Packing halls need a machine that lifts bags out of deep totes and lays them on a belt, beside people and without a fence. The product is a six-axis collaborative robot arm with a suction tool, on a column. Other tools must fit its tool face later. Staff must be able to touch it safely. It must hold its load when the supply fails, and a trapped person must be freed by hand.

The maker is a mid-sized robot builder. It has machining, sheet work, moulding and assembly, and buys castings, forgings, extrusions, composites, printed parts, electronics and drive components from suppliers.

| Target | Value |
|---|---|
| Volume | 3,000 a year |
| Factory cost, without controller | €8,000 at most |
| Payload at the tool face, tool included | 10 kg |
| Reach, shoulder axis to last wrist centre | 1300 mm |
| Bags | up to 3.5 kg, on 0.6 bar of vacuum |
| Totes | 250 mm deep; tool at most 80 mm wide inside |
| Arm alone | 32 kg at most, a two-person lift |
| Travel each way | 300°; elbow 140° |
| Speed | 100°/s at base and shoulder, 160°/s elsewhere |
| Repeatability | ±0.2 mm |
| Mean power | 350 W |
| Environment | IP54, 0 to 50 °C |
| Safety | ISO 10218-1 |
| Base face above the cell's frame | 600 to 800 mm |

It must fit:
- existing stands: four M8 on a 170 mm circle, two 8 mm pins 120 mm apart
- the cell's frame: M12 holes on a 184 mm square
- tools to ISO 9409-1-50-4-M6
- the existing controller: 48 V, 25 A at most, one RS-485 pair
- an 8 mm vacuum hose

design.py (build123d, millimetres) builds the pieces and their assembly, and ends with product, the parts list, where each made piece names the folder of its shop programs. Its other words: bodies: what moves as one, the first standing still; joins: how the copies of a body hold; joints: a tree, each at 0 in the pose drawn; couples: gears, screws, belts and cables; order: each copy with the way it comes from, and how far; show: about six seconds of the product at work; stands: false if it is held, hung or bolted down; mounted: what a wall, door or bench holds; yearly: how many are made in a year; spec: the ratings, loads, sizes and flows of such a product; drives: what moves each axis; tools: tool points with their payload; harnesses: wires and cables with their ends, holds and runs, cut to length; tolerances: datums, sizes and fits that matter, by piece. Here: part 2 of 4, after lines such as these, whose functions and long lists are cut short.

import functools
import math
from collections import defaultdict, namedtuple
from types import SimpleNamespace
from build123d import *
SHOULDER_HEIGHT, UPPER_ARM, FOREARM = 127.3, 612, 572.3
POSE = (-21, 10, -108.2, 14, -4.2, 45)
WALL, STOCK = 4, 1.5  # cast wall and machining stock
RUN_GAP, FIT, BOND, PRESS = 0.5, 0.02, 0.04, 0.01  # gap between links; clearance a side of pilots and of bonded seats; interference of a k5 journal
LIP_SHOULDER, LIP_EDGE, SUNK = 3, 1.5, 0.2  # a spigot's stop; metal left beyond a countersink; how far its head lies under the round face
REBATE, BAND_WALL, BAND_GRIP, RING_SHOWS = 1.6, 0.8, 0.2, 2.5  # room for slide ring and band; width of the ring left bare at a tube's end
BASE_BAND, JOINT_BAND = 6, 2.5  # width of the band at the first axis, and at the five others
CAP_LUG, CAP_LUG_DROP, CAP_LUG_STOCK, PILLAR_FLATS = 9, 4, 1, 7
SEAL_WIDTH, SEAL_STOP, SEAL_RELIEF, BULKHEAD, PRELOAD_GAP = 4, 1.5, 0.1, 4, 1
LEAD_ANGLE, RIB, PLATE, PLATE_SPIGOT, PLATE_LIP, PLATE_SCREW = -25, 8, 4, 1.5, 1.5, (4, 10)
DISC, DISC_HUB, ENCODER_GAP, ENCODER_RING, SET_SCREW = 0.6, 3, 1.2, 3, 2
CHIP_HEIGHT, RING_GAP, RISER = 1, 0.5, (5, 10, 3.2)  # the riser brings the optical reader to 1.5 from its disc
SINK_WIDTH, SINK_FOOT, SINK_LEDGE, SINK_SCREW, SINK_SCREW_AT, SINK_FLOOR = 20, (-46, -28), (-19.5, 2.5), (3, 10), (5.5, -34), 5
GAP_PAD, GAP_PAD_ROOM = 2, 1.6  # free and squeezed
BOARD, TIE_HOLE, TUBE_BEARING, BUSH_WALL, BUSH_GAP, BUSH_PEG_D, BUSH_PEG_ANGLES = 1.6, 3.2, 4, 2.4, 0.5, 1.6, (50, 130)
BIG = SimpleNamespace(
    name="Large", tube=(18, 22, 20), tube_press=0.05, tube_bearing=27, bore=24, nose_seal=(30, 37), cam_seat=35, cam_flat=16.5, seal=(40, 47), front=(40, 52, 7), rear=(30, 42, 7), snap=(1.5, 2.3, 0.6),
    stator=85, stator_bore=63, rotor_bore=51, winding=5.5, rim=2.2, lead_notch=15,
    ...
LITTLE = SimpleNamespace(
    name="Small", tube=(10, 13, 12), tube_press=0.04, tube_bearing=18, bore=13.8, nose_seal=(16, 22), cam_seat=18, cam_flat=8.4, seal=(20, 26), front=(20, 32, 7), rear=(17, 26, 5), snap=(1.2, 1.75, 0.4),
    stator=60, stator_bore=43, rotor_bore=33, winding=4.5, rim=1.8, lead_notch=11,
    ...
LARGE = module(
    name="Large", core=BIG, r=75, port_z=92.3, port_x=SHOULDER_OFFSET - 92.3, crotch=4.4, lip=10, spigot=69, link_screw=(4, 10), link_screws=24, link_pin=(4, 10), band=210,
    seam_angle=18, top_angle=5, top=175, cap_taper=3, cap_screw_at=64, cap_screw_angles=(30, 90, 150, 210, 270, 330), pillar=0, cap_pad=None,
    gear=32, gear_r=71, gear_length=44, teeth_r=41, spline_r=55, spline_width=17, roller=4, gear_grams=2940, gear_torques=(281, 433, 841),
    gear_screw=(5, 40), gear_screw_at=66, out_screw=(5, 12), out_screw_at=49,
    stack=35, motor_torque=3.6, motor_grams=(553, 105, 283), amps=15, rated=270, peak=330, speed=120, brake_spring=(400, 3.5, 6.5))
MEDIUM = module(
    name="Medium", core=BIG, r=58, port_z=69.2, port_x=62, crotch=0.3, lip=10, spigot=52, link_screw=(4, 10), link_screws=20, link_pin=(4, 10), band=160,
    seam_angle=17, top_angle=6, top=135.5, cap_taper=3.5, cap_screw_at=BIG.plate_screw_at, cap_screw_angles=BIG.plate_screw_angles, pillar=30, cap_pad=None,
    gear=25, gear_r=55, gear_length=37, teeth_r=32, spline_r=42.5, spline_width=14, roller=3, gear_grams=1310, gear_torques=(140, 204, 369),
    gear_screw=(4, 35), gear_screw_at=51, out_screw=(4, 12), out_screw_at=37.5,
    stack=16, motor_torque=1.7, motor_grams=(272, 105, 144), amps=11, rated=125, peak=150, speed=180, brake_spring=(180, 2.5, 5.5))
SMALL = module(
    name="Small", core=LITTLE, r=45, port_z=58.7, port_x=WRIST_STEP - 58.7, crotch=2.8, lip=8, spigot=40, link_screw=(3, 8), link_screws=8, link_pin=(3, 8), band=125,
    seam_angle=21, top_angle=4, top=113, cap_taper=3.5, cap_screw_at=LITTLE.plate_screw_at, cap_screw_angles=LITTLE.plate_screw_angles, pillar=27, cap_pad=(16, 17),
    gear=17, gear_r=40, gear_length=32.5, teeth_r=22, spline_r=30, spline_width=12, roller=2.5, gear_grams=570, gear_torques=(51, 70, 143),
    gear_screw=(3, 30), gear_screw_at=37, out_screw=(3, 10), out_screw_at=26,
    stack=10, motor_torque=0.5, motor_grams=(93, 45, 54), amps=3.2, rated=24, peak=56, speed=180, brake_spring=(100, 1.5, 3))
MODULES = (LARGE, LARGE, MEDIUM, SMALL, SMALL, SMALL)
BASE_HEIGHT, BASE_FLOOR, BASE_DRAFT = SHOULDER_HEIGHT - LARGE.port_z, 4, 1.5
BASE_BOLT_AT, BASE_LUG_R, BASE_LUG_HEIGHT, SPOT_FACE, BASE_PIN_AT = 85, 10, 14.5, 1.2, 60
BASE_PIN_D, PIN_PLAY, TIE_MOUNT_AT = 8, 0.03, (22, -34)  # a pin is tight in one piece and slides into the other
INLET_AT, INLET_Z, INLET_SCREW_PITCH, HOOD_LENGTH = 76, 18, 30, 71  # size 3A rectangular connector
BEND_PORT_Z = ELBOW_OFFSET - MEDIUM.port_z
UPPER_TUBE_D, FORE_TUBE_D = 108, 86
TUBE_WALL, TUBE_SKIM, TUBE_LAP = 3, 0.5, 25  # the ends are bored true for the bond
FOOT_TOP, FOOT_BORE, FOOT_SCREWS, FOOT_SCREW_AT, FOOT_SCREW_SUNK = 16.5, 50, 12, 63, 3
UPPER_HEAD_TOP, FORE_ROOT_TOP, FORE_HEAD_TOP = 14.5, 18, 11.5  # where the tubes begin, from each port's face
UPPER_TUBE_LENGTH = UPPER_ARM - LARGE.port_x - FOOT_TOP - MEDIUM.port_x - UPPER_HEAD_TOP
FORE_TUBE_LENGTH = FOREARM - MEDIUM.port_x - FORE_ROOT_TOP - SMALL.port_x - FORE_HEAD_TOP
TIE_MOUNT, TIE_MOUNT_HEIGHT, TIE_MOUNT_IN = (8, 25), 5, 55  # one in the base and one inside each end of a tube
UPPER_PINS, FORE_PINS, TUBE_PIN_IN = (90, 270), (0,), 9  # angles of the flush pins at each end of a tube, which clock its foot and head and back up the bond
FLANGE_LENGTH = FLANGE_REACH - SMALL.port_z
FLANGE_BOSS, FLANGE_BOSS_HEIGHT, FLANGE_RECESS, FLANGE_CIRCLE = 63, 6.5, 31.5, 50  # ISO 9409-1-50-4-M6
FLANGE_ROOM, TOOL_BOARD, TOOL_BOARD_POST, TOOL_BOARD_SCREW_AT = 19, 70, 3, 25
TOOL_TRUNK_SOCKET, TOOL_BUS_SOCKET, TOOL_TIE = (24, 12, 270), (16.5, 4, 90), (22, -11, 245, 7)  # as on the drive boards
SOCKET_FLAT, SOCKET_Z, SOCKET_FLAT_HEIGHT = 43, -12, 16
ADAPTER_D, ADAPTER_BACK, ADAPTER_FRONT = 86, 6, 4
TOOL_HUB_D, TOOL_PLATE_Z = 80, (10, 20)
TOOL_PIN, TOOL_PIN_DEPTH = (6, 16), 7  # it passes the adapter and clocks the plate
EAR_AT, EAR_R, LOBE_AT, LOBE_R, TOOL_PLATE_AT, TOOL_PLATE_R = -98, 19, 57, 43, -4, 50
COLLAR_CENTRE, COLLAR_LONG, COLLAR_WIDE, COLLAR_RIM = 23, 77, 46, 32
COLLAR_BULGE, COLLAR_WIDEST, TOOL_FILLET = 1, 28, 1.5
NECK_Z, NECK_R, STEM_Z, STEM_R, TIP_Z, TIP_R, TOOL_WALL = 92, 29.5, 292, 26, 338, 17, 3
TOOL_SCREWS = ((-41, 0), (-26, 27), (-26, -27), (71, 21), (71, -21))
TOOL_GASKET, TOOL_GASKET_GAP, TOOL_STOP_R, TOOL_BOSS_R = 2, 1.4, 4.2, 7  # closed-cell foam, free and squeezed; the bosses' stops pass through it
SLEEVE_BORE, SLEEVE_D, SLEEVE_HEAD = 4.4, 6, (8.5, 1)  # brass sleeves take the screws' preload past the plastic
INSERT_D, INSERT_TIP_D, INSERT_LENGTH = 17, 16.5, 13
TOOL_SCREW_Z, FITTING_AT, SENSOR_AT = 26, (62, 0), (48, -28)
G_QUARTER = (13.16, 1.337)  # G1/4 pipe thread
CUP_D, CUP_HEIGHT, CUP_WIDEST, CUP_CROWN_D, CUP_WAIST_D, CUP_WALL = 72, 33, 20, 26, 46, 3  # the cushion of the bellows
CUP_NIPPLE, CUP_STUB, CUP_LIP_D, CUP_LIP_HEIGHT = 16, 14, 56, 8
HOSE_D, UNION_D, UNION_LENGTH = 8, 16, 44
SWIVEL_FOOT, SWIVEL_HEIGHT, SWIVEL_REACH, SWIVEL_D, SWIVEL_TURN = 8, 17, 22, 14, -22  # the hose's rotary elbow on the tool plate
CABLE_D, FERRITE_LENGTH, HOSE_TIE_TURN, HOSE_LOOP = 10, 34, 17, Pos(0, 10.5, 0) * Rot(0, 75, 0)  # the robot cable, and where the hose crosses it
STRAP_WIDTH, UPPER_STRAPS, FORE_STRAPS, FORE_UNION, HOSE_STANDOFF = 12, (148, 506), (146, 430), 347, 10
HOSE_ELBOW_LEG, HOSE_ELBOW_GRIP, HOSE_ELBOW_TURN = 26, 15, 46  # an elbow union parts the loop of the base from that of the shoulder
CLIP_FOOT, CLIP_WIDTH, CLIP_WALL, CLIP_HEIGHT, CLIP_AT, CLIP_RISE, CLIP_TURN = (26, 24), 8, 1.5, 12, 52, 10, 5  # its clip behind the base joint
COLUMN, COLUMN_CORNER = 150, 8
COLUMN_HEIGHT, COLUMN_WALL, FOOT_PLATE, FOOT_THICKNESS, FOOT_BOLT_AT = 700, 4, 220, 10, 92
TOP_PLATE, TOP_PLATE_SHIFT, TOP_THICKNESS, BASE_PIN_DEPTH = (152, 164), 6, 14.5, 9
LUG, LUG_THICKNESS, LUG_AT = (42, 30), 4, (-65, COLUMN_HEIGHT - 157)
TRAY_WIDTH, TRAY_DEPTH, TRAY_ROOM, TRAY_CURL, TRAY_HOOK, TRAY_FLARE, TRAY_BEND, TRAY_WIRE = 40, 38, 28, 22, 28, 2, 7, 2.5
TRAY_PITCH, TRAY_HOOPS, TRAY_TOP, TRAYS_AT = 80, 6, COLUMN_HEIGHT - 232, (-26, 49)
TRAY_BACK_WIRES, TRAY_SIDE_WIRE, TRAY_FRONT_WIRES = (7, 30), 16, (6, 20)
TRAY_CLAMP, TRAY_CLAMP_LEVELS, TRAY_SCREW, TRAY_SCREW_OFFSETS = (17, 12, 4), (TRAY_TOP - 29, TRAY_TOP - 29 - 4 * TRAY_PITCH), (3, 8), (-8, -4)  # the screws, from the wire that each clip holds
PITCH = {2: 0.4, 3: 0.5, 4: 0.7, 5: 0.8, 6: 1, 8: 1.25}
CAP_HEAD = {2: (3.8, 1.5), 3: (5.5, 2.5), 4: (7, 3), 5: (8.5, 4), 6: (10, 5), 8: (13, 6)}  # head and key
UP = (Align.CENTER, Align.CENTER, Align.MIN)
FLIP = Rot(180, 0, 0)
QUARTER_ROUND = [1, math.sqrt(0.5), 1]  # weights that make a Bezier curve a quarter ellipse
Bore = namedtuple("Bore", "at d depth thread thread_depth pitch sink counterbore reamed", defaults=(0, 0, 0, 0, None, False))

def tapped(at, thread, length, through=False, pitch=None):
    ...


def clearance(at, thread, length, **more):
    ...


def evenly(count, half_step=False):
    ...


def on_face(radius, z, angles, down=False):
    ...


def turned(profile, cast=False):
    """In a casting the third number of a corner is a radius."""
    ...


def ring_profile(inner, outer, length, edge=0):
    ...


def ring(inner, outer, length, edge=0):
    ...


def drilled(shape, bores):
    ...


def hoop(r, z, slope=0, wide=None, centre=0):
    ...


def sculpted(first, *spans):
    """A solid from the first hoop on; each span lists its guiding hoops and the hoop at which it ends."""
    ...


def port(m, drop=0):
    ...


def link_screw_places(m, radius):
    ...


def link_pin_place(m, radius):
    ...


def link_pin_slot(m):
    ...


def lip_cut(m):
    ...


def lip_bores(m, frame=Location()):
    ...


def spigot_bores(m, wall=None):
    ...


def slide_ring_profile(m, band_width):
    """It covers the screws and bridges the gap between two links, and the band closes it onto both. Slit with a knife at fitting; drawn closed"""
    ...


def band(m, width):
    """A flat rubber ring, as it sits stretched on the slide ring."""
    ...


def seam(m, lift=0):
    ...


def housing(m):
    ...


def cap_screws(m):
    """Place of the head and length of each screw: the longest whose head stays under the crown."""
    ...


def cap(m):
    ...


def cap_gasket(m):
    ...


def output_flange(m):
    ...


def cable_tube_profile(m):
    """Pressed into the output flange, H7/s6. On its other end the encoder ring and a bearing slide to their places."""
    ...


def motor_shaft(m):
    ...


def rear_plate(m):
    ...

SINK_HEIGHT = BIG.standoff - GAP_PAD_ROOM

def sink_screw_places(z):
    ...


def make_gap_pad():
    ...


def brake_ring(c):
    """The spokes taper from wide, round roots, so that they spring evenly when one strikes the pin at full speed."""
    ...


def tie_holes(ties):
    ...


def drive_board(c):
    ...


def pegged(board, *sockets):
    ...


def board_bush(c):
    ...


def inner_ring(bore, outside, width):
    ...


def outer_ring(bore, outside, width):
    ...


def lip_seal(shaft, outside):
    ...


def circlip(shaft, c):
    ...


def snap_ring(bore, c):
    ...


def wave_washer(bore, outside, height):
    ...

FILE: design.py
def set_screw_place(c, bore, length):
    """In an encoder's hub, with its tip on the shaft; the key comes over the low side of the seam."""
    return Rot(0, 0, c.set_screw_angle) * Pos((bore - FIT) / 2 + length, 0, DISC_HUB / 2) * Rot(0, 90, 0)


def with_set_screw_hole(blank, c):
    with BuildPart() as part:
        add(blank)
        with Locations(set_screw_place(c, 0, 0)):
            Cylinder(SET_SCREW / 2, c.disc, align=UP, mode=Mode.SUBTRACT)
    return part.part


def encoder_disc(c):
    bore, hub = c.encoder_seat / 2, c.encoder_seat / 2 + DISC_HUB
    return with_set_screw_hole(turned([(bore, 0, 0.3), (hub, 0), (hub, DISC_HUB), (c.disc / 2, DISC_HUB), (c.disc / 2, DISC_HUB + DISC), (bore, DISC_HUB + DISC)]), c)


def encoder_ring(c):
    return with_set_screw_hole(ring(c.tube[2], c.ring, ENCODER_RING), c)


def dowel(d, length):
    return turned([(0, 0), (d / 2, 0, 0.1 * d), (d / 2, length, 0.1 * d), (0, length)])


def chip(length, width, height):
    with BuildPart() as part:
        Box(length, width, height, align=(Align.CENTER, Align.CENTER, Align.MAX))
    return part.part


def standoff(length, flats, thread, stud):
    with BuildPart() as part:
        with BuildSketch():
            RegularPolygon(flats / 2, 6, major_radius=False, rotation=30)
        extrude(amount=length)
        Cylinder(thread / 2, stud, align=(Align.CENTER, Align.CENTER, Align.MAX))
        with Locations((0, 0, length)):
            Hole(1.5, 6.5)
    return part.part


def screw(standard, thread, length):
    r, (head, key) = thread / 2, CAP_HEAD[thread]
    if standard == "ISO4026":
        top, key, crown = 0, 0.45 * thread, [(r, 0)]
    elif standard == "ISO4762":
        top, crown = thread, [(r, 0), (head / 2, 0), (head / 2, thread, 0.1 * thread)]
    elif standard == "ISO7380":
        top, key, crown = 0.55 * thread, key - 0.5, [(r, 0), (0.95 * thread, 0), (0.95 * thread, 0.1 * thread), (0.75 * thread, 0.36 * thread), (0.45 * thread, 0.55 * thread)]
    else:
        top, key, crown = 0, key - 0.5, [(r, -r), (thread, 0)]
    blank = turned([(0, -length), (r, -length, 0.12 * thread), *crown, (0, top)])
    with BuildPart() as part:
        add(blank)
        with BuildSketch(Plane.XY.offset(top)):
            RegularPolygon(key / 2, 6, major_radius=False)
        extrude(amount=-0.42 * thread, mode=Mode.SUBTRACT)
    return part.part


# ================================================================ the modules' pieces, size by size
def make_large_housing():
    return housing(LARGE)


def make_medium_housing():
    return housing(MEDIUM)


def make_small_housing():
    return housing(SMALL)


def make_large_cap():
    return cap(LARGE)


def make_medium_cap():
    return cap(MEDIUM)


def make_small_cap():
    return cap(SMALL)


def make_large_cap_gasket():
    return cap_gasket(LARGE)


def make_medium_cap_gasket():
    return cap_gasket(MEDIUM)


def make_small_cap_gasket():
    return cap_gasket(SMALL)


def make_large_output_flange():
    return output_flange(LARGE)


def make_medium_output_flange():
    return output_flange(MEDIUM)


def make_small_output_flange():
    return output_flange(SMALL)


def make_large_cable_tube():
    return turned(cable_tube_profile(LARGE))


def make_medium_cable_tube():
    return turned(cable_tube_profile(MEDIUM))


def make_small_cable_tube():
    return turned(cable_tube_profile(SMALL))


def make_large_motor_shaft():
    return motor_shaft(LARGE)


def make_medium_motor_shaft():
    return motor_shaft(MEDIUM)


def make_small_motor_shaft():
    return motor_shaft(SMALL)


def make_large_slide_ring():
    return turned(slide_ring_profile(LARGE, LARGE.tube_band))


def make_medium_slide_ring():
    return turned(slide_ring_profile(MEDIUM, MEDIUM.tube_band))


def make_small_slide_ring():
    return turned(slide_ring_profile(SMALL, SMALL.tube_band))


def make_base_slide_ring():
    return turned(slide_ring_profile(LARGE, BASE_BAND))


def make_shoulder_slide_ring():
    return turned(slide_ring_profile(LARGE, JOINT_BAND))


def make_elbow_slide_ring():
    return turned(slide_ring_profile(MEDIUM, JOINT_BAND))


def make_wrist_slide_ring():
    return turned(slide_ring_profile(SMALL, JOINT_BAND))


def make_large_rear_plate():
    return rear_plate(LARGE)


def make_large_brake_ring():
    return brake_ring(BIG)


def make_large_drive_board():
    return pegged(drive_board(BIG), *zip(("Micro-Fit 10", "Micro-Fit 10"), BIG.sockets.values()))


def make_medium_drive_board():
    return pegged(drive_board(BIG), *zip(("Micro-Fit 4", "Micro-Fit 10"), BIG.sockets.values()))


def make_large_board_bush():
    return board_bush(BIG)


def make_small_rear_plate():
    return rear_plate(SMALL)


def make_small_brake_ring():
    return brake_ring(LITTLE)


def make_small_drive_board():
    return pegged(drive_board(LITTLE), *zip(("Nano-Fit 4", "Micro-Fit 4", "Nano-Fit 6"), LITTLE.sockets.values()))


def make_small_board_bush():
    return board_bush(LITTLE)


# ================================================================ base
BASE_LIP = Pos(0, 0, BASE_HEIGHT)
INLET = Pos(0, -INLET_AT, INLET_Z) * Rot(90, 0, 0)


def base_bolt_places(z):
    return on_face(BASE_BOLT_AT, z, evenly(4, True))


def inlet_screw_places(z):
    return [Pos(side * INLET_SCREW_PITCH / 2, 0, z) for side in (1, -1)]


def base_blank():
    m, top, lean = LARGE, BASE_HEIGHT + LARGE.lip + STOCK, math.tan(math.radians(BASE_DRAFT))
    body = turned([(0, -STOCK), (m.r + (BASE_HEIGHT + STOCK) * lean, -STOCK), (m.r - (top - BASE_HEIGHT) * lean, top), (0, top)])
    room = turned([(0, BASE_FLOOR), (m.spigot - LIP_SHOULDER - 1, BASE_FLOOR, 3), (m.spigot - LIP_SHOULDER + 0.4, top), (0, top)], cast=True)
    with BuildPart() as part:
        add(body)
        with BuildSketch(Plane.XY.offset(-STOCK)) as lugs:
            tip = BASE_BOLT_AT + BASE_LUG_R / math.sin(math.atan(30 / 42))
            with PolarLocations(tip, 4, start_angle=45):
                Polygon((0, 0), (-42, 30), (-42, -30), align=None)
            fillet(lugs.vertices().sort_by_distance((0, 0, 0))[-4:], BASE_LUG_R)
        extrude(amount=BASE_LUG_HEIGHT + STOCK, taper=2)
        with BuildSketch(Plane.XY.offset(-STOCK)):  # pad for the cable socket
            with Locations((0, 6 - INLET_AT - 2)):
                Rectangle(46, 12)
        extrude(amount=BASE_HEIGHT - 1 + STOCK, taper=BASE_DRAFT)
        add(room, mode=Mode.SUBTRACT)
        with BuildSketch(Plane.XY.offset(BASE_FLOOR - 1)):  # bosses over the pin holes
            with Locations(*on_face(BASE_PIN_AT + 2.5, 0, (0, 180))):
                SlotCenterToCenter(5, 19)
        extrude(amount=11, taper=5)
    return part.part


def base_bores():
    return [*[Bore(at, 8.5, BASE_LUG_HEIGHT + 1, counterbore=(15, SPOT_FACE)) for at in base_bolt_places(BASE_LUG_HEIGHT)],
            *[Bore(at, BASE_PIN_D + PIN_PLAY, 8.5, sink=BASE_PIN_D + 1, reamed=True) for at in on_face(BASE_PIN_AT, 0, (0, 180), True)],
            Bore(INLET, 18, 13), *[tapped(INLET * at, 3, 6) for at in inlet_screw_places(0)], *lip_bores(LARGE, BASE_LIP)]


def make_base():
    blank, lip = base_blank(), BASE_LIP * lip_cut(LARGE)
    with BuildPart() as part:
        add(blank)
        split(bisect_by=Plane.XY)
        with Locations(INLET):
            Box(50, 50, 5, align=UP, mode=Mode.SUBTRACT)
        add(lip, mode=Mode.SUBTRACT)
    return drilled(part.part, base_bores())


def make_tie_mount():
    with BuildPart() as part:
        with BuildSketch():
            RectangleRounded(*TIE_MOUNT, 2)
        extrude(amount=1.5)
        Box(TIE_MOUNT[0], 8, TIE_MOUNT_HEIGHT, align=UP)
        with Locations((0, 0, 1.5)):
            Box(TIE_MOUNT[0], 4.5, 2, align=UP, mode=Mode.SUBTRACT)
    return part.part


def make_base_socket():
    with BuildPart() as part:
        with BuildSketch():
            RectangleRounded(40, 28, 3)
            with Locations(*inlet_screw_places(0)):
                Circle(1.7, mode=Mode.SUBTRACT)
        extrude(amount=3)
        with BuildSketch():
            RectangleRounded(23, 26, 3)
        extrude(amount=24)
        with Locations((0, 0, 20)):
            Box(23.6, 32, 5)
        with Locations((0, 15, 26), (0, -15, 26)):
            Box(9, 2, 16)
        with Locations((0, 16, 19), (0, -16, 19)):  # heads of the stirrup's pins
            Cylinder(2.5, 3, rotation=(90, 0, 0))
        with Locations((0, 0, 14)):
            Box(19.2, 19.2, 10, align=UP, mode=Mode.SUBTRACT)
    return part.part


def make_base_plug():
    gland = turned([(0, 44), (10, 44), (10, HOOD_LENGTH, 4), (0, HOOD_LENGTH)])
    with BuildPart() as part:
        with BuildSketch():
            RectangleRounded(27, 27, 4)
        with BuildSketch(Plane.XY.offset(44)):
            RectangleRounded(24, 24, 7)
        loft()
        add(gland)
        Box(19, 19, 19)  # contact insert
        with BuildSketch(Plane.XY.offset(48)):
            RegularPolygon(12, 6, major_radius=False)
        extrude(amount=15)
    return part.part


def make_ferrite():
    with BuildPart() as part:
        Box(30, 30, FERRITE_LENGTH)
        fillet(part.edges(), 3)
        Hole(CABLE_D / 2)
        with GridLocations(0, 30, 1, 2):  # seam between the two shells
            Box(0.6, 1.6, FERRITE_LENGTH, mode=Mode.SUBTRACT)
        with Locations((0, 0, FERRITE_LENGTH / 2), (0, 0, -FERRITE_LENGTH / 2)):
            Box(0.6, 30, 1.6, mode=Mode.SUBTRACT)
        with Locations((3, -15, 7), (3, -15, -7)):  # latch windows
            Box(3, 3, 5, mode=Mode.SUBTRACT)
    return part.part


def make_hose_tie():
    loops = [at * Pos(0, 0, -2) * ring(d, d + 2.4, 4) for at, d in ((Location(), CABLE_D), (HOSE_LOOP, HOSE_D))]
    with BuildPart() as part:
        add(loops)
        with Locations((-CABLE_D / 2 - 2.5, 0)):
            Box(4.5, 5, 6)
    return part.part


# ================================================================ arm tubes and their ends
def tube_seat(d):
    return d / 2 - TUBE_WALL + TUBE_SKIM - 2 * BOND


def arm_tube_profile(d, length):
    bore, deep = d / 2 - TUBE_WALL, TUBE_LAP + 1
    seat = bore + TUBE_SKIM
    return [(seat, 0, 0.3), (d / 2, 0), (d / 2, length), (seat, length, 0.3), (seat, length - deep), (bore, length - deep - TUBE_SKIM), (bore, deep + TUBE_SKIM), (seat, deep)]


def tube_pin_bores(radius, z, angles=UPPER_PINS):
    return [Bore(at * Rot(0, 90, 0), *SMALL.link_pin, reamed=True) for at in on_face(radius, z, angles)]


def foot_screw_places(z):
    return on_face(FOOT_SCREW_AT, z, evenly(FOOT_SCREWS))


SHOULDER_RING_PROFILE = ring_profile(2 * (FOOT_BORE + 4 + FIT), 2 * LARGE.spigot, LARGE.start, 0.5)
SHOULDER_RING_BORES = [*[tapped(at, 5, LARGE.start + 2, True) for at in foot_screw_places(LARGE.start)], *spigot_bores(LARGE)]
UPPER_FOOT_PROFILE = [
    (FOOT_BORE, LARGE.start - 3), (FOOT_BORE + 4, LARGE.start - 3, 0.5), (FOOT_BORE + 4, LARGE.start),
    (LARGE.land_r, LARGE.start), (LARGE.land_r, LARGE.land_top), (LARGE.r - 0.5, LARGE.land_top), (LARGE.r - 0.5, FOOT_TOP, 2),
    (tube_seat(UPPER_TUBE_D), FOOT_TOP), (tube_seat(UPPER_TUBE_D), FOOT_TOP + TUBE_LAP, 1), (FOOT_BORE - 3.5, FOOT_TOP + TUBE_LAP), (FOOT_BORE - 3.5, LARGE.start)]
UPPER_FOOT_BORES = [*[clearance(at, 5, FOOT_TOP - LARGE.lip, counterbore=(9.5, FOOT_SCREW_SUNK)) for at in foot_screw_places(FOOT_TOP)],
                    *tube_pin_bores(tube_seat(UPPER_TUBE_D), FOOT_TOP + TUBE_PIN_IN)]
UPPER_HEAD_PROFILE = [
    (MEDIUM.spigot - 8, 0, 1), (MEDIUM.spigot, 0, 0.5), (MEDIUM.spigot, MEDIUM.start), (MEDIUM.land_r, MEDIUM.start), (MEDIUM.land_r, UPPER_HEAD_TOP, 1.5),
    (tube_seat(UPPER_TUBE_D), UPPER_HEAD_TOP), (tube_seat(UPPER_TUBE_D), UPPER_HEAD_TOP + TUBE_LAP, 1), (MEDIUM.spigot - 4.5, UPPER_HEAD_TOP + TUBE_LAP),
    (MEDIUM.spigot - 4.5, UPPER_HEAD_TOP + 3), (MEDIUM.spigot - 8, MEDIUM.start)]
UPPER_HEAD_BORES = [*spigot_bores(MEDIUM, 8), *tube_pin_bores(tube_seat(UPPER_TUBE_D), UPPER_HEAD_TOP + TUBE_PIN_IN)]
UPPER_TUBE_BORES = [*tube_pin_bores(UPPER_TUBE_D / 2, TUBE_PIN_IN), *tube_pin_bores(UPPER_TUBE_D / 2, UPPER_TUBE_LENGTH - TUBE_PIN_IN)]
FORE_ROOT_PROFILE = [
    (MEDIUM.spigot - 8, 0, 1), (MEDIUM.spigot, 0, 0.5), (MEDIUM.spigot, MEDIUM.start), (MEDIUM.land_r, MEDIUM.start), (MEDIUM.land_r, MEDIUM.start + 2.5),
    (FORE_TUBE_D / 2 + 3, FORE_ROOT_TOP - 2.5), (FORE_TUBE_D / 2, FORE_ROOT_TOP), (tube_seat(FORE_TUBE_D), FORE_ROOT_TOP), (tube_seat(FORE_TUBE_D), FORE_ROOT_TOP + TUBE_LAP, 1),
    (SMALL.spigot - 6, FORE_ROOT_TOP + TUBE_LAP), (SMALL.spigot - 6, MEDIUM.lip - 1, 1), (MEDIUM.spigot - 8, MEDIUM.lip - 1)]
FORE_ROOT_BORES = [*spigot_bores(MEDIUM, 8), *tube_pin_bores(tube_seat(FORE_TUBE_D), FORE_ROOT_TOP + TUBE_PIN_IN, FORE_PINS)]
FORE_HEAD_PROFILE = [
    (SMALL.spigot - 6, 0, 1), (SMALL.spigot, 0, 0.5), (SMALL.spigot, SMALL.start), (SMALL.land_r, SMALL.start), (SMALL.land_r, FORE_HEAD_TOP, 0.4),
    (tube_seat(FORE_TUBE_D), FORE_HEAD_TOP), (tube_seat(FORE_TUBE_D), FORE_HEAD_TOP + TUBE_LAP, 1), (SMALL.spigot - 6, FORE_HEAD_TOP + TUBE_LAP, 1)]
FORE_HEAD_BORES = [*spigot_bores(SMALL, 6), *tube_pin_bores(tube_seat(FORE_TUBE_D), FORE_HEAD_TOP + TUBE_PIN_IN, FORE_PINS)]
FORE_TUBE_BORES = [bore for z in (TUBE_PIN_IN, FORE_TUBE_LENGTH - TUBE_PIN_IN) for bore in tube_pin_bores(FORE_TUBE_D / 2, z, FORE_PINS)]


def make_shoulder_ring():
    return drilled(turned(SHOULDER_RING_PROFILE), SHOULDER_RING_BORES)


def make_upper_tube_foot():
    return drilled(turned(UPPER_FOOT_PROFILE), UPPER_FOOT_BORES)


def make_upper_tube():
    return drilled(turned(arm_tube_profile(UPPER_TUBE_D, UPPER_TUBE_LENGTH)), UPPER_TUBE_BORES)


def make_upper_tube_head():
    return drilled(turned(UPPER_HEAD_PROFILE), UPPER_HEAD_BORES)


def make_forearm_root():
    return drilled(turned(FORE_ROOT_PROFILE), FORE_ROOT_BORES)


def make_forearm_tube():
    return drilled(turned(arm_tube_profile(FORE_TUBE_D, FORE_TUBE_LENGTH)), FORE_TUBE_BORES)


def make_forearm_head():
    return drilled(turned(FORE_HEAD_PROFILE), FORE_HEAD_BORES)


def hose_strap(tube, swivel):
    """Wrapped round the tube and hooked shut under tension; drawn as a closed ring"""
    with BuildPart() as part:
        Cylinder(tube / 2 + 1.5, STRAP_WIDTH)
        with BuildSketch(Plane(Pos(tube / 2 + HOSE_STANDOFF, 0) * Rot(swivel, 0, 0))):
            with Locations((-1.5, 0)):
                RectangleRounded(2 * HOSE_STANDOFF - 2, 18, 3)
            Circle(HOSE_D / 2, mode=Mode.SUBTRACT)
            with Locations((0, 9), (0, -9)):  # seam of the holder's lid
                Rectangle(0.6, 1.6, mode=Mode.SUBTRACT)
        extrude(amount=STRAP_WIDTH / 2, both=True)
        Cylinder(tube / 2, 2 * STRAP_WIDTH, mode=Mode.SUBTRACT)
        with PolarLocations(tube / 2 + 1.5, 2, -25, 100):  # buckles
            Box(2.6, 11, STRAP_WIDTH + 2)
    return part.part


# ================================================================ tool flange
SOCKET = Pos(-SOCKET_FLAT, 0, SOCKET_Z) * Rot(0, -90, 0)
TOOL_FLANGE_PROFILE = [
    (0, 6 - FLANGE_LENGTH), (FLANGE_RECESS / 2, 6 - FLANGE_LENGTH), (FLANGE_RECESS / 2, -FLANGE_LENGTH, 0.5), (FLANGE_BOSS / 2, -FLANGE_LENGTH, 0.8),
    (FLANGE_BOSS / 2, FLANGE_BOSS_HEIGHT - FLANGE_LENGTH), (SMALL.r, FLANGE_BOSS_HEIGHT - FLANGE_LENGTH, 2), (SMALL.r, 0, 0.5), (SMALL.land_r, 0), (SMALL.land_r, SMALL.lip),
    (SMALL.spigot + FIT, SMALL.lip, 0.5), (SMALL.spigot + FIT, 0), (SMALL.spigot - 2, 0), (SMALL.spigot - 2, -FLANGE_ROOM), (0, -FLANGE_ROOM)]


def flange_screw_places(z, down=False):
    return on_face(FLANGE_CIRCLE / 2, z, evenly(4, True), down)


def tool_board_screw_places(z):
    return on_face(TOOL_BOARD_SCREW_AT, z, (90, 270))


TOOL_FLANGE_BORES = [
    *[tapped(at, 6, 9) for at in flange_screw_places(-FLANGE_LENGTH, True)], Bore(Pos(-FLANGE_CIRCLE / 2, 0, -FLANGE_LENGTH) * FLIP, TOOL_PIN[0], TOOL_PIN_DEPTH, reamed=True),
    *[tapped(at, 3, 6.5) for at in tool_board_screw_places(-FLANGE_ROOM)], tapped(SOCKET, 8, 7.5, True, 1), *lip_bores(SMALL)]


def make_tool_flange():
    blank, slot = turned(TOOL_FLANGE_PROFILE), link_pin_slot(SMALL)
    with BuildPart() as part:
        add(blank)
        add(slot, mode=Mode.SUBTRACT)
        with Locations(SOCKET):
            Box(SOCKET_FLAT_HEIGHT, 40, 5, align=UP, mode=Mode.SUBTRACT)
    return drilled(part.part, TOOL_FLANGE_BORES)


def tool_board():
    with BuildPart() as part:
        with BuildSketch():
            Circle(TOOL_BOARD / 2)
            with Locations((-TOOL_BOARD / 4, 0)):  # room for the socket's leads
                Rectangle(20, TOOL_BOARD, align=(Align.MAX, Align.CENTER), mode=Mode.SUBTRACT)
            with Locations(*tool_board_screw_places(0)):
                Circle(1.6, mode=Mode.SUBTRACT)
            with Locations(*tie_holes([TOOL_TIE])):
                Circle(TIE_HOLE / 2, mode=Mode.SUBTRACT)
        extrude(amount=BOARD)
    return part.part


def make_tool_board():
    return pegged(tool_board(), ("Nano-Fit 4", TOOL_TRUNK_SOCKET))


def make_tool_socket():
    shell = turned([(0, -5), (4, -5, 0.5), (4, 0), (5.5, 0), (5.5, 2), (3.9, 2), (3.9, 8), (2.9, 8), (2.9, 2.5), (0, 2.5)])
    with BuildPart() as part:
        add(shell)
        with BuildSketch():
            Circle(0.3)
            with PolarLocations(1.8, 7):
                Circle(0.3)
        extrude(amount=7)
    return part.part


def make_tool_plug():
    return turned([(0, 8), (3.9, 8), (3.9, 2.5), (5, 2.5), (5, 11), (4.5, 11), (4.5, 20), (2.8, 28), (0, 28)])


# ================================================================ suction tool
ADAPTER_PROFILE = [
    (FLANGE_RECESS / 2, 0), (FLANGE_BOSS / 2 + FIT, 0), (FLANGE_BOSS / 2 + FIT, -ADAPTER_BACK, 0.5), (ADAPTER_D / 2, -ADAPTER_BACK, 0.5),
    (ADAPTER_D / 2, ADAPTER_FRONT, 0.5), (FLANGE_RECESS / 2, ADAPTER_FRONT, 0.5)]
ADAPTER_BORES = [*[clearance(at, 6, ADAPTER_FRONT + 1) for at in flange_screw_places(ADAPTER_FRONT)], Bore(Pos(-FLANGE_CIRCLE / 2, 0, ADAPTER_FRONT), 6.1, ADAPTER_FRONT + 1)]
TOOL_PLATE_THICKNESS = TOOL_PLATE_Z[1] - TOOL_PLATE_Z[0]

TOOL_PLATE_BORES = [
    *[clearance(at, 6, TOOL_PLATE_Z[1] - ADAPTER_FRONT + 1, counterbore=(12, 8)) for at in flange_screw_places(TOOL_PLATE_Z[1])],
    Bore(Pos(-FLANGE_CIRCLE / 2, 0, ADAPTER_FRONT) * FLIP, TOOL_PIN[0] + PIN_PLAY, TOOL_PIN[1] - TOOL_PIN_DEPTH - ADAPTER_FRONT + 1.5, reamed=True),
    *[tapped(Pos(x, y, TOOL_PLATE_Z[1]), 4, 7.1) for x, y in TOOL_SCREWS],
    tapped(Pos(*FITTING_AT, TOOL_PLATE_Z[1]), G_QUARTER[0], TOOL_PLATE_THICKNESS + 3, True, G_QUARTER[1]),
    tapped(Pos(*SENSOR_AT, TOOL_PLATE_Z[1]), 5, TOOL_PLATE_THICKNESS + 2, True)]
TOOL_RIM = TOOL_PLATE_Z[1] + TOOL_GASKET_GAP


def make_tool_adapter():
    return drilled(turned(ADAPTER_PROFILE), ADAPTER_BORES)


def tool_plate_outline():
    with BuildSketch() as outline:
        lean = math.asin((TOOL_PLATE_R - LOBE_R) / (LOBE_AT - TOOL_PLATE_AT))
        near, far = ((x + r * math.sin(lean), r * math.cos(lean)) for x, r in ((TOOL_PLATE_AT, TOOL_PLATE_R), (LOBE_AT, LOBE_R)))
        with BuildLine():
            Line(near, far)
            ThreePointArc(far, (LOBE_AT + LOBE_R, 0), (far[0], -far[1]))
            Line((far[0], -far[1]), (near[0], -near[1]))
            ThreePointArc((near[0], -near[1]), (TOOL_PLATE_AT - TOOL_PLATE_R, 0), near)
        make_face()
        with Locations((EAR_AT / 2, 0)):  # the ear guards the plug and its cable
            SlotCenterToCenter(-EAR_AT, 2 * EAR_R)
        fillet(outline.vertices().filter_by_position(Axis.X, TOOL_PLATE_AT - TOOL_PLATE_R, -EAR_R), 12)
    return outline.sketch


def make_tool_plate():
    outline = tool_plate_outline()
    with BuildPart() as part:
        extrude(Pos(0, 0, TOOL_PLATE_Z[0]) * outline, amount=TOOL_PLATE_THICKNESS, dir=(0, 0, 1))
        with Locations((0, 0, ADAPTER_FRONT)):
            Cylinder(TOOL_HUB_D / 2, TOOL_PLATE_Z[0] - ADAPTER_FRONT, align=UP)
            Cylinder(FLANGE_RECESS / 2 - 2 * FIT, 5)  # pilot in the adapter
    return drilled(part.part, TOOL_PLATE_BORES)


def tool_horn(wall=0):
    """The tool's outside, or with a wall the vacuum room in it: an oval collar with a rounded rim that flows into the stem."""
    def oval(z, less):
        return hoop(COLLAR_LONG - less - wall, z, 0, COLLAR_WIDE - less - wall, COLLAR_CENTRE)
    if wall:
        rim = [oval(TOOL_RIM - 1, -0.4), [oval(COLLAR_RIM, 0)]]
    else:
        rim = [oval(TOOL_RIM, 0), [oval(TOOL_RIM + 2, 0.2 - COLLAR_BULGE), oval(COLLAR_WIDEST, -COLLAR_BULGE)]]
    return sculpted(*rim, [oval(COLLAR_RIM + 22 - 1.3 * wall, 1), hoop(NECK_R + 1 - wall, COLLAR_RIM + 14 - 1.3 * wall), hoop(NECK_R - wall, NECK_Z)], [hoop(STEM_R - wall, STEM_Z)],
                    [hoop(STEM_R - 0.4 - wall, STEM_Z + 20), hoop(TIP_R + 4.5 - wall, TIP_Z - 4 - wall / 3)], [hoop(TIP_R + 3.7 - wall, TIP_Z - wall), hoop(TIP_R - wall / 2, TIP_Z - wall)])


def tool_body_tools():
    """The bosses inside the tool, and the pockets and holes from outside."""
    top, seat, floor = TOOL_PLATE_Z[1], TOOL_SCREW_Z - SLEEVE_HEAD[1], TIP_Z - INSERT_LENGTH
    hole, head = SLEEVE_D / 2 - BOND, SLEEVE_HEAD[0] / 2 + 0.2
    boss = turned([(0, top), (TOOL_STOP_R - 0.1, top), (TOOL_STOP_R, TOOL_RIM), (TOOL_BOSS_R - 0.4, TOOL_RIM), (TOOL_BOSS_R + 0.6, NECK_Z - 10), (0, NECK_Z - 10)])
    pocket = turned([(0, top), (hole, top), (hole, seat), (head, seat), (head + 0.7, NECK_Z - 10), (0, NECK_Z - 10)])
    neck = turned([(0, floor - 2), (12.2, floor - 2), (12.6, TIP_Z), (0, TIP_Z)])
    lead = turned([(0, floor - 2), (5.4, floor - 2), (5.5, floor), (INSERT_TIP_D / 2 - BOND, floor), (INSERT_D / 2 - BOND, TIP_Z), (0, TIP_Z + 1)])
    return [neck, *[Pos(x, y) * boss for x, y in TOOL_SCREWS]], [lead, *[Pos(x, y) * pocket for x, y in TOOL_SCREWS]]


def tool_room():
    """The vacuum room, with a fillet where each screw's boss meets the wall."""
    inside, (bosses, _) = tool_horn(TOOL_WALL), tool_body_tools()

    def at_root(edge):
        on_boss = all(min(math.dist(tuple(edge @ t)[:2], screw) for screw in TOOL_SCREWS) < TOOL_BOSS_R + 0.7 for t in (0, 0.5, 1))
        return on_boss and edge.geom_type not in (GeomType.LINE, GeomType.CIRCLE) and (edge @ 0.5).Z > TOOL_RIM + 1
    with BuildPart() as room:
        add(inside)
        add(bosses, mode=Mode.SUBTRACT)
        fillet(room.edges().filter_by(at_root), TOOL_FILLET)
    return room.part


def tool_stops():
    return [boss.split(Plane.XY.offset(TOOL_RIM + 1), Keep.BOTTOM) for boss in tool_body_tools()[0][1:]]


def make_tool_body():
    outside, room, stops, (_, pockets) = tool_horn(), tool_room(), tool_stops(), tool_body_tools()
    with BuildPart() as part:
        add(outside)
        add(room, mode=Mode.SUBTRACT)
        add(stops)
        add(pockets, mode=Mode.SUBTRACT)
    return part.part


def make_tool_gasket():
    with BuildPart() as part:
        with BuildSketch():
            with Locations((COLLAR_CENTRE, 0)):
                Ellipse(COLLAR_LONG, COLLAR_WIDE)
                Ellipse(COLLAR_LONG - 7, COLLAR_WIDE - 7, mode=Mode.SUBTRACT)
            with Locations(*TOOL_SCREWS):
                Circle(TOOL_BOSS_R)
                Circle(TOOL_STOP_R + 0.3, mode=Mode.SUBTRACT)
        extrude(amount=TOOL_GASKET)
    return part.part


def make_screw_sleeve():
    (bore, outer, head), length = (d / 2 for d in (SLEEVE_BORE, SLEEVE_D, SLEEVE_HEAD[0])), TOOL_SCREW_Z - TOOL_PLATE_Z[1]
    return turned([(bore, -length), (outer, -length, 0.1), (outer, -SLEEVE_HEAD[1]), (head, -SLEEVE_HEAD[1]), (head, 0), (bore, 0)])


def make_cup_insert():
    bore = G_QUARTER[0] / 2
    return turned([(bore, -INSERT_LENGTH), (INSERT_TIP_D / 2, -INSERT_LENGTH, 0.3), (INSERT_D / 2, 0), (bore, 0)])


def fitting(bore, flats, height, rest):
    """A G1/4 spigot under a hexagon, with the rest of its outline above."""
    blank = turned([(bore / 2, -9), (G_QUARTER[0] / 2, -9, 0.8), (G_QUARTER[0] / 2, height), *rest])
    with BuildPart() as part:
        add(blank)
        with BuildSketch():
            RegularPolygon(flats / 2, 6, major_radius=False)
            Circle(6, mode=Mode.SUBTRACT)
        extrude(amount=height)
    return part.part


def make_cup_fitting():
    stub, end = CUP_STUB / 2, CUP_NIPPLE + CUP_WALL
    return fitting(8, 21, 7, [(11, 7), (11, CUP_NIPPLE), (stub, CUP_NIPPLE), (stub, end), (stub + 2, end), (stub, end + 2), (4, end + 2)])


def make_hose_fitting():
    """The elbow turns on a ball bearing in the hexagon; it is sold as one unit and drawn so"""
    foot = fitting(6, 17, SWIVEL_FOOT, [(3, SWIVEL_FOOT)])
    with BuildPart() as part:
        with Locations((0, 0, SWIVEL_FOOT)):
            Cylinder(SWIVEL_D / 2 + 1, SWIVEL_HEIGHT - SWIVEL_FOOT + SWIVEL_D / 2 + 3, align=UP)
        fillet(part.edges().sort_by(Axis.Z)[-1], 2.5)
        with Locations(Pos(0, 0, SWIVEL_HEIGHT) * Rot(0, 90, 0)):
            Cylinder(SWIVEL_D / 2, SWIVEL_REACH, align=UP)
            Cylinder(3, SWIVEL_REACH, align=UP, mode=Mode.SUBTRACT)
        Cylinder(3.2, SWIVEL_HEIGHT + 4, align=UP, mode=Mode.SUBTRACT)
        add(foot)
    return part.part


def make_suction_cup():
    """One round fold between the fitting and the lip."""
    stub, crown, waist = CUP_STUB / 2, CUP_CROWN_D / 2, CUP_WAIST_D / 2
    with BuildPart() as part:
        with BuildSketch(Plane.XZ):
            with BuildLine():
                for wall in (0, CUP_WALL):
                    r, end = CUP_D / 2 - wall, CUP_HEIGHT - wall
                    Line((stub, wall), (crown, wall))
                    Bezier((crown, wall), (r, wall), (r, CUP_WIDEST), weights=QUARTER_ROUND)
                    Bezier((r, CUP_WIDEST), (r, end), (waist, end), weights=QUARTER_ROUND)
                    Line((waist, end), (waist - CUP_WALL, end))
                Line((stub, 0), (stub, CUP_WALL))
                Line((waist - CUP_WALL, CUP_HEIGHT), (waist - CUP_WALL, CUP_HEIGHT - CUP_WALL))
            make_face()
        revolve(axis=Axis.Z)
    return part.part


def make_suction_cup_lip():
    """A softer skirt that closes on a bag's creases."""
    waist, rim = CUP_WAIST_D / 2, CUP_LIP_D / 2
    with BuildPart() as part:
        with BuildSketch(Plane.XZ):
            with BuildLine():
                for foot, tip in ((waist, rim), (waist - CUP_WALL, rim - 1)):
                    SagittaArc((foot, 0), (tip, CUP_LIP_HEIGHT), -1)
                Line((waist, 0), (waist - CUP_WALL, 0))
                Line((rim, CUP_LIP_HEIGHT), (rim - 1, CUP_LIP_HEIGHT))
            make_face()
        revolve(axis=Axis.Z)
    return part.part


def make_vacuum_sensor():
    return turned([(0, -6), (2.5, -6, 0.4), (2.5, 0), (6, 0), (6, 16, 1), (0, 16)])


def push_in_port(length):
    return [(r, length - back) for r, back in ((UNION_D / 2, 5), (6, 3), (7, 3), (7, 0), (HOSE_D / 2, 0))]


def make_hose_union():
    half = push_in_port(UNION_LENGTH / 2)
    return turned([*half, *[(r, -z) for r, z in half[::-1]]])


def make_hose_elbow():
    leg, legs = turned([*push_in_port(HOSE_ELBOW_LEG), (HOSE_D / 2, 9), (3, 9), (3, 5), (5, 5), (UNION_D / 2, 9)]), (Location(), Rot(0, 90, 0))
    with BuildPart() as part:
        Box(13, 13, 13)
        fillet(part.edges(), 2)
        with Locations(*legs):
            add(leg)
            Cylinder(2.9, 9, align=UP, mode=Mode.SUBTRACT)
        Sphere(3.5, mode=Mode.SUBTRACT)
    return part.part


def make_hose_clip():
    """The underside of its foot is hollowed to the housing's curve."""
    with BuildPart() as part:
        Box(*CLIP_FOOT, 6)
        with BuildSketch(Plane.YZ):
            with Locations((0, CLIP_HEIGHT)):
                Circle(UNION_D / 2 + CLIP_WALL)
                Circle(UNION_D / 2, mode=Mode.SUBTRACT)
                Rectangle(UNION_D - 1.4, UNION_D, align=(Align.CENTER, Align.MIN), mode=Mode.SUBTRACT)
        extrude(amount=CLIP_WIDTH / 2, both=True)
        with Locations(Pos(0, 0, -LARGE.r) * Rot(0, 0, -CLIP_TURN) * Rot(0, 90, 0)):
            Cylinder(LARGE.r, sum(CLIP_FOOT), mode=Mode.SUBTRACT)
    return part.part


# ================================================================ column
COLUMN_LENGTH = COLUMN_HEIGHT - FOOT_THICKNESS - TOP_THICKNESS
TOP_PLATE_BORES = [*[tapped(at, 8, TOP_THICKNESS + 3, True) for at in base_bolt_places(TOP_THICKNESS)],
                   *[Bore(at, BASE_PIN_D, BASE_PIN_DEPTH, reamed=True) for at in on_face(BASE_PIN_AT, TOP_THICKNESS, (0, 180))]]
BASE_PIN = (BASE_PIN_D + PRESS, 16)  # m6
TRAY_LENGTH, TRAY_WELD = TRAY_PITCH * (TRAY_HOOPS - 1), 0.8 * TRAY_WIRE  # between the end hoops, and between the axes of two welded wires
TRAY_CLAMP_PLACES = [Pos(x, -COLUMN / 2, z) * Rot(90, 0, turn) for x, turn in ((TRAYS_AT[0] - TRAY_BACK_WIRES[1], 0), (TRAYS_AT[1] + TRAY_BACK_WIRES[0], 180)) for z in TRAY_CLAMP_LEVELS]
TRAY_SCREW_PLACES = [at * Pos(TRAY_SCREW_OFFSETS[k // len(TRAY_CLAMP_LEVELS)], 0) for k, at in enumerate(TRAY_CLAMP_PLACES)]
COLUMN_BORES = [tapped(Pos(0, 0, -FOOT_THICKNESS) * at, TRAY_SCREW[0], COLUMN_WALL + 1.5, True) for at in TRAY_SCREW_PLACES]


def make_base_diamond_pin():
    """Relieved toward the round pin, so that the pitch of the base's two holes may stray"""
    blank = dowel(*BASE_PIN)
    with BuildPart() as part:
        add(blank)
        with BuildSketch(Plane.XY.offset(BASE_PIN_DEPTH)):
            Circle(6)
            Polygon((3.5, 0), (0, 5.5), (-3.5, 0), (0, -5.5), align=None, mode=Mode.SUBTRACT)
        extrude(amount=BASE_PIN_DEPTH, mode=Mode.SUBTRACT)
    return part.part


def make_column_tube():
    with BuildPart() as part:
        with BuildSketch():
            RectangleRounded(COLUMN, COLUMN, COLUMN_CORNER)
            RectangleRounded(COLUMN - 2 * COLUMN_WALL, COLUMN - 2 * COLUMN_WALL, COLUMN_CORNER - COLUMN_WALL, mode=Mode.SUBTRACT)
        extrude(amount=COLUMN_LENGTH)
    return drilled(part.part, COLUMN_BORES)


def column_top_blank(stock=0):
    with BuildPart() as part:
        with BuildSketch():
            with Locations((0, TOP_PLATE_SHIFT)):
                RectangleRounded(*TOP_PLATE, 4)
        extrude(amount=TOP_THICKNESS + stock)
    return part.part


def make_column_top():
    return drilled(column_top_blank(), TOP_PLATE_BORES)


def make_column_foot():
    with BuildPart() as part:
        with BuildSketch():
            RectangleRounded(FOOT_PLATE, FOOT_PLATE, 10)
            Circle(50, mode=Mode.SUBTRACT)
            with GridLocations(2 * FOOT_BOLT_AT, 2 * FOOT_BOLT_AT, 2, 2):  # M12 into the cell's frame
                Circle(6.75, mode=Mode.SUBTRACT)
        extrude(amount=FOOT_THICKNESS)
    return part.part


def make_column_lug():
    with BuildPart() as part:
        with BuildSketch() as outline:
            Rectangle(*LUG, align=(Align.MAX, Align.CENTER))
            fillet(outline.vertices().group_by(Axis.X)[0], 6)
            with Locations((-LUG[0] / 2, 0)):
                Circle(3.3, mode=Mode.SUBTRACT)
        extrude(amount=LUG_THICKNESS)
    return part.part


def make_wire_tray():
    """Cables are laid in from the side, between each hoop's hook and its curled end. The back wires lie on the column."""
    r = TRAY_WIRE / 2
    back, end = -r - TRAY_WELD, (TRAY_ROOM, TRAY_CURL - TRAY_DEPTH)
    with BuildPart() as curl:
        with BuildLine() as path:
            FilletPolyline(end, (TRAY_ROOM, -TRAY_DEPTH), (0, -TRAY_DEPTH), (0, back), (TRAY_WIDTH, back), (TRAY_WIDTH + TRAY_FLARE, -TRAY_HOOK), radius=TRAY_BEND)
        with BuildSketch(Plane((*end, 0), z_dir=(0, -1, 0))):
            Circle(r)
        sweep(path=path.line)
    with BuildPart() as part:
        with BuildSketch():
            with Locations(*[(x, -r) for x in TRAY_BACK_WIRES], (-TRAY_WELD, -TRAY_SIDE_WIRE), *[(x, -TRAY_DEPTH - TRAY_WELD) for x in TRAY_FRONT_WIRES]):
                Circle(r)
        extrude(amount=TRAY_LENGTH / 2 + TRAY_WIRE, both=True)
        with Locations(*[(0, 0, k * TRAY_PITCH - TRAY_LENGTH / 2) for k in range(TRAY_HOOPS)]):
            add(curl.part)
    return part.part


def make_tray_clamp():
    with BuildPart() as part:
        with BuildSketch():
            with Locations((4 - TRAY_CLAMP[0] / 2, 0)):
                RectangleRounded(*TRAY_CLAMP[:2], 2)
            SlotCenterPoint((sum(TRAY_SCREW_OFFSETS) / 2, 0), (TRAY_SCREW_OFFSETS[0], 0), TRAY_SCREW[0] + 0.3, mode=Mode.SUBTRACT)
        extrude(amount=TRAY_CLAMP[2])
        Box(TRAY_WIRE, TRAY_CLAMP[1], TRAY_WIRE, align=UP, mode=Mode.SUBTRACT)  # channel for the back wire
    return part.part


# ================================================================ where the links stand
def carried_by(output, m):
    """The frame of a module whose side port is screwed to this output."""
    return output * port(m).inverse()


BASE = Pos(0, 0, COLUMN_HEIGHT)
OUTPUTS, HOUSINGS = [None] * 6, [None] * 6
OUTPUTS[0] = BASE * BASE_LIP
HOUSINGS[0] = OUTPUTS[0] * Rot(0, 0, 90 + POSE[0])
OUTPUTS[1] = HOUSINGS[0] * port(LARGE)
HOUSINGS[1] = OUTPUTS[1] * Rot(0, 0, 180 + POSE[1])
HOUSINGS[2] = HOUSINGS[1] * Pos(UPPER_ARM, 0, LARGE.port_z - MEDIUM.port_z) * Rot(0, 0, 180)
OUTPUTS[2] = HOUSINGS[2] * Rot(0, 0, 180 + POSE[2])
BEND = OUTPUTS[2] * FLIP
HOUSINGS[3] = BEND * Pos(FOREARM, 0, BEND_PORT_Z - SMALL.port_z) * Rot(0, 0, 180)
OUTPUTS[3] = HOUSINGS[3] * Rot(0, 0, 180 - POSE[3])
HOUSINGS[4] = carried_by(OUTPUTS[3], SMALL)
OUTPUTS[4] = HOUSINGS[4] * Rot(0, 0, 90 + POSE[4])
HOUSINGS[5] = carried_by(OUTPUTS[4], SMALL)
OUTPUTS[5] = HOUSINGS[5] * Rot(0, 0, POSE[5])
TOOL = OUTPUTS[5] * Pos(0, 0, -FLANGE_LENGTH) * FLIP
TOOL_BACK, TOOL_PLUG = TOOL * Pos(0, 0, TOOL_PLATE_Z[0]), OUTPUTS[5] * SOCKET
SWIVEL = TOOL_BACK * Pos(*FITTING_AT) * Rot(0, 0, SWIVEL_TURN) * FLIP
SENSE = (1, 1, 1, -1, 1, 1)  # of each axis, along its module's z
LINKS = ("column", "shoulder link", "upper arm", "forearm", "wrist link 1", "wrist link 2", "tool")

# ================================================================ pieces, copies and steps of assembly
ORANGE, GREY, BRIGHT = "#f07d12 plastic", "#63625e paint", "aluminium"
PLAIN_PTFE, GREY_PTFE = "#d4d6da plastic", "#63625e plastic"  # slide rings beside bright metal, and between painted housings
pieces, places, bodies, shapes = {}, defaultdict(list), {link: [] for link in LINKS}, {}
joins, joints, couples, drives, harnesses = [], [], [], [], []


def point(frame, x=0, y=0, z=0):
    return [round(v, 4) for v in (frame * Pos(x, y, z)).position]


def way(frame, x=0, y=0, z=1):
    return [round(v, 6) for v in ((frame * Pos(x, y, z)).position - frame.position).normalized()]


def made(name, material, finish, **more):
    pieces[name] = {"folder": name.lower().replace(" ", "_"), "material": material, "finish": finish, **more}
    return name


def bought(name, sold_as, shape, *sizes, **more):
    pieces[name], shapes[name] = {"bought": sold_as, **more}, functools.partial(shape, *sizes)
    return name


def bought_screw(use, standard, thread, length):
    """Screws that clamp metal to metal are set with medium thread lock."""
    return bought(f"{use} M{thread}x{length}", f"{standard} M{thread}x{length}", screw, standard, thread, length, finish="blackened steel" if use == "Gear screw" else "zinc steel")


def thread(male, d, pitch, start, end, at=Location()):
    return {"male": male, "d": d, "pitch": pitch, "from": point(at, z=start), "to": point(at, z=end)}


def link_screw(d, length):
    return bought(f"Link screw M{d}x{length}", f"countersunk socket screw DIN 7991 M{d} x {length}, 10.9", screw, "DIN7991", d, length, material="alloy steel", finish="zinc steel",
                  grams=round(d * d * length / 140, 1), threads=[thread(True, d, PITCH[d], -d / 2, -length)])


def bought_standoff(length):
    return bought(f"Standoff M3x{length}", f"male-female hexagon standoff M3 x {length} + {PLATE}, 5.5 across flats, brass", standoff, length, 5.5, 3, PLATE, material="brass", finish="nickel",
                  grams=round(0.2 * length, 1), threads=[thread(True, 3, 0.5, 0, -PLATE), thread(False, 3, 0.5, length, length - 6.5)])


def bought_pillar(length):
    d, stud = PLATE_SCREW
    return bought(f"Cap pillar {length}", f"male-female hexagon standoff {length} long, M3 inside, stud M{d} x {stud}, {PILLAR_FLATS} across flats, steel", standoff, length, PILLAR_FLATS, d, stud,
                  material="steel", finish="zinc steel", grams=round(0.35 * length, 1), threads=[thread(True, d, PITCH[d], 0, -stud), thread(False, 3, 0.5, length, length - 6.5)])


def copy(name, body, at):
    places[name].append(at)
    bodies.setdefault(body, []).append(f"{name}-{len(places[name])}")
    return bodies[body][-1]


def put(copies, frame, side=1, travel=40):
    return {"put": [copies] if isinstance(copies, str) else copies, "from": way(frame, z=side), "travel": travel}


def group(name, steps, frame, side=1, travel=60):
    return [{"group": name, "steps": steps}, put("@" + name, frame, side, travel)]


def screwed(name, body, frame, spots, travel=60):
    """Parallel screws, in one step."""
    return put([copy(name, body, frame * at) for at in spots], frame * spots[0], 1, travel)


def screwed_round(name, body, frame, spots):
    return [screwed(name, body, frame, [at], 20) for at in spots]


def pinned(size, body, at, holder):
    """A dowel that is pressed in until its end lies at this place."""
    pin = copy(bought("Dowel {}x{}".format(*size), "ISO2338 {}x{}".format(*size), dowel, *size), body, at * Pos(0, 0, -size[1]))
    joins.append([pin, holder, "press"])
    return put(pin, at, 1, 20)


def tie_mount(body, at, ground):
    mount = copy(bought("Tie mount", "cable tie mount {} x {}, for bonding".format(*TIE_MOUNT), make_tie_mount, material="PA6", finish="white plastic", grams=0.5), body, at)
    joins.append([mount, ground, "glue"])  # structural epoxy
    return mount


def tube_mounts(body, frame, tube, d, length):
    """They lie along the bore, whose curve leaves a bond line of 0.2 at most."""
    wall = math.sqrt((d / 2 - TUBE_WALL) ** 2 - (TIE_MOUNT[0] / 2) ** 2)
    return [put(tie_mount(body, frame * Pos(0, wall, z) * Rot(90, 0, 0), tube), frame, side, 80) for z, side in ((TIE_MOUNT_IN, -1), (length - TIE_MOUNT_IN, 1))]


def link_pin(m, body, frame, spigot):
    return pinned(m.link_pin, body, frame * link_pin_place(m, m.land_r - SUNK), spigot)


def connection(m, body, frame, name, band_name, width, finish, turned_round=False):
    """The ring of screws in a lip, and the seal over it; turned round, its band lies at the lip's shoulder."""
    steps = screwed_round(link_screw(*m.link_screw), body, frame, link_screw_places(m, m.land_r - SUNK))
    cover = frame * Pos(0, 0, m.land_top) * FLIP if turned_round else frame
    slide = copy(made(f"{name} slide ring", "PTFE", finish, flexible=True, folder=f"{band_name.lower()}_slide_ring"), body, cover)
    sold_as = f"flat rubber band, NBR, {m.band} long laid flat x {round(2 * width) / 2:g} x {BAND_WALL + BAND_GRIP:g}"
    rubber = copy(bought(f"{band_name} band", sold_as, band, m, width, material="rubber NBR", finish="black rubber", grams=round(m.band * width / 400, 1)),
                  body, cover * Pos(0, 0, m.ring_width - width))
    # The slit ring is opened round the lip; the band waits on the neighbouring barrel and is pushed over it
    return [*steps, {"put": [slide], "in_place": "opened"}, {"put": [rubber], "in_place": "opened"}]


def tube_connection(m, body, frame):
    """Where nothing turns, a wide band."""
    return connection(m, body, frame, m.name, m.name, m.tube_band, PLAIN_PTFE, True)


def joint_connection(axis):
    """Where links turn, a narrow band keeps the drag low."""
    wrist = ("Wrist", "Wrist", JOINT_BAND, GREY_PTFE, True)
    seals = (("Base", "Base", BASE_BAND, PLAIN_PTFE), ("Shoulder", "Shoulder", JOINT_BAND, GREY_PTFE), ("Elbow", "Elbow", JOINT_BAND, GREY_PTFE),
             wrist, wrist, ("Flange", "Wrist", JOINT_BAND, PLAIN_PTFE))
    return connection(MODULES[axis], LINKS[axis if axis < 2 else axis + 1], OUTPUTS[axis], *seals[axis])


def bearing(name, sizes, grams, fixed, turning, at):
    sold_as = {LITTLE.front: "BEARING 6804", LITTLE.rear: "BEARING 6803"}.get(sizes, "thin section bearing {} x {} x {}, radial".format(*sizes))
    return [copy(bought(f"{name} {part} ring", sold_as, shape, *sizes, material="bearing steel", finish="ground steel", grams=round(share * grams, 1)), body, at)
            for part, shape, share, body in (("inner", inner_ring, 0.3, turning), ("outer", outer_ring, 0.7, fixed))]


def seal(name, sizes, body, at):
    sold_as = f"rotary shaft seal {sizes[0]} x {sizes[1]} x {SEAL_WIDTH}, nbr"
    return copy(bought(name, sold_as, lip_seal, *sizes, material="rubber NBR", finish="black rubber", grams=round(sizes[0] / 10)), body, at)


def wave_spring(name, bore, outside, newtons, fitted, free, body, at):
    return copy(bought(name, f"wave spring washer {outside} x {bore}, {newtons} N at {fitted} high, {free} free", wave_washer, bore, outside, fitted + 0.3,
                       material="spring steel", finish="blackened steel", grams=round(fitted * (outside ** 2 - bore ** 2) / 1000, 1), flexible=True), body, at * Pos(0, 0, -0.15))


def clip(shaft, c, body, at):
    return copy(bought(f"Shaft circlip {shaft}", f"shaft circlip DIN 471 {shaft} x {c.clip}", circlip, shaft, c, material="spring steel", finish="blackened steel",
                       grams=round(shaft ** 2 / 300, 1), flexible=True), body, at)


def snap(kind, seat, c, body, at):
    thickness, width, depth = c.snap
    bore = seat - 2 * depth if kind == "Shaft" else seat + 2 * (depth - width)
    return copy(bought(f"{kind} snap ring {seat}", f"circlip without lugs, flat wire {width} x {thickness}, for {kind.lower()} {seat}", snap_ring, bore, c, material="spring steel",
                       finish="blackened steel", grams=round(seat * width * thickness / 42, 1), flexible=True), body, at)


def reader(name, sold_as, side, body, at):
    return copy(bought(name, f"{sold_as}, DFN {side} x {side}, 3.3 V", chip, side, side, CHIP_HEIGHT, material="epoxy", finish="black plastic", grams=0.1), body, at)


def heat_sink_steps(body, frame):
    sink = copy(made("Heat sink", "aluminium 6063-T6", BRIGHT), body, frame)
    pad = copy(bought("Thermal pad", f"thermal pad {GAP_PAD} thick, silicone gap filler, insulating, 5 W/mK, Shore 00 20, adhesive on one side", make_gap_pad,
                      material="silicone", finish="#8fa6b8 rubber", grams=3), body, frame * Pos(0, 0, SINK_HEIGHT))
    joins.append([pad, sink, "glue"])
    return [put(sink, frame, 1, 90), screwed(bought_screw("Screw", "ISO4762", *SINK_SCREW), body, frame, sink_screw_places(SINK_FLOOR)), put(pad, frame)]


def cap_steps(m, body, frame, shell):
    gasket = copy(made(f"{m.name} cap gasket", "foam", "black rubber"), body, frame * seam(m).location)
    joins.append([gasket, shell, "glue"])  # self-adhesive EPDM foam
    return [put(gasket, frame), put(copy(made(f"{m.name} cap", "PC-ABS", ORANGE), body, frame), frame, 1, 70),
            put([copy(bought_screw("Button screw", "ISO7380", 3, length), body, frame * at) for at, length in cap_screws(m)], frame, 1, 70)]


def housing_of(axis):
    return f"{MODULES[axis].name} housing-{MODULES[:axis + 1].count(MODULES[axis])}"


def drive_board_of(axis):
    return housing_of(axis).replace("housing", "drive board")
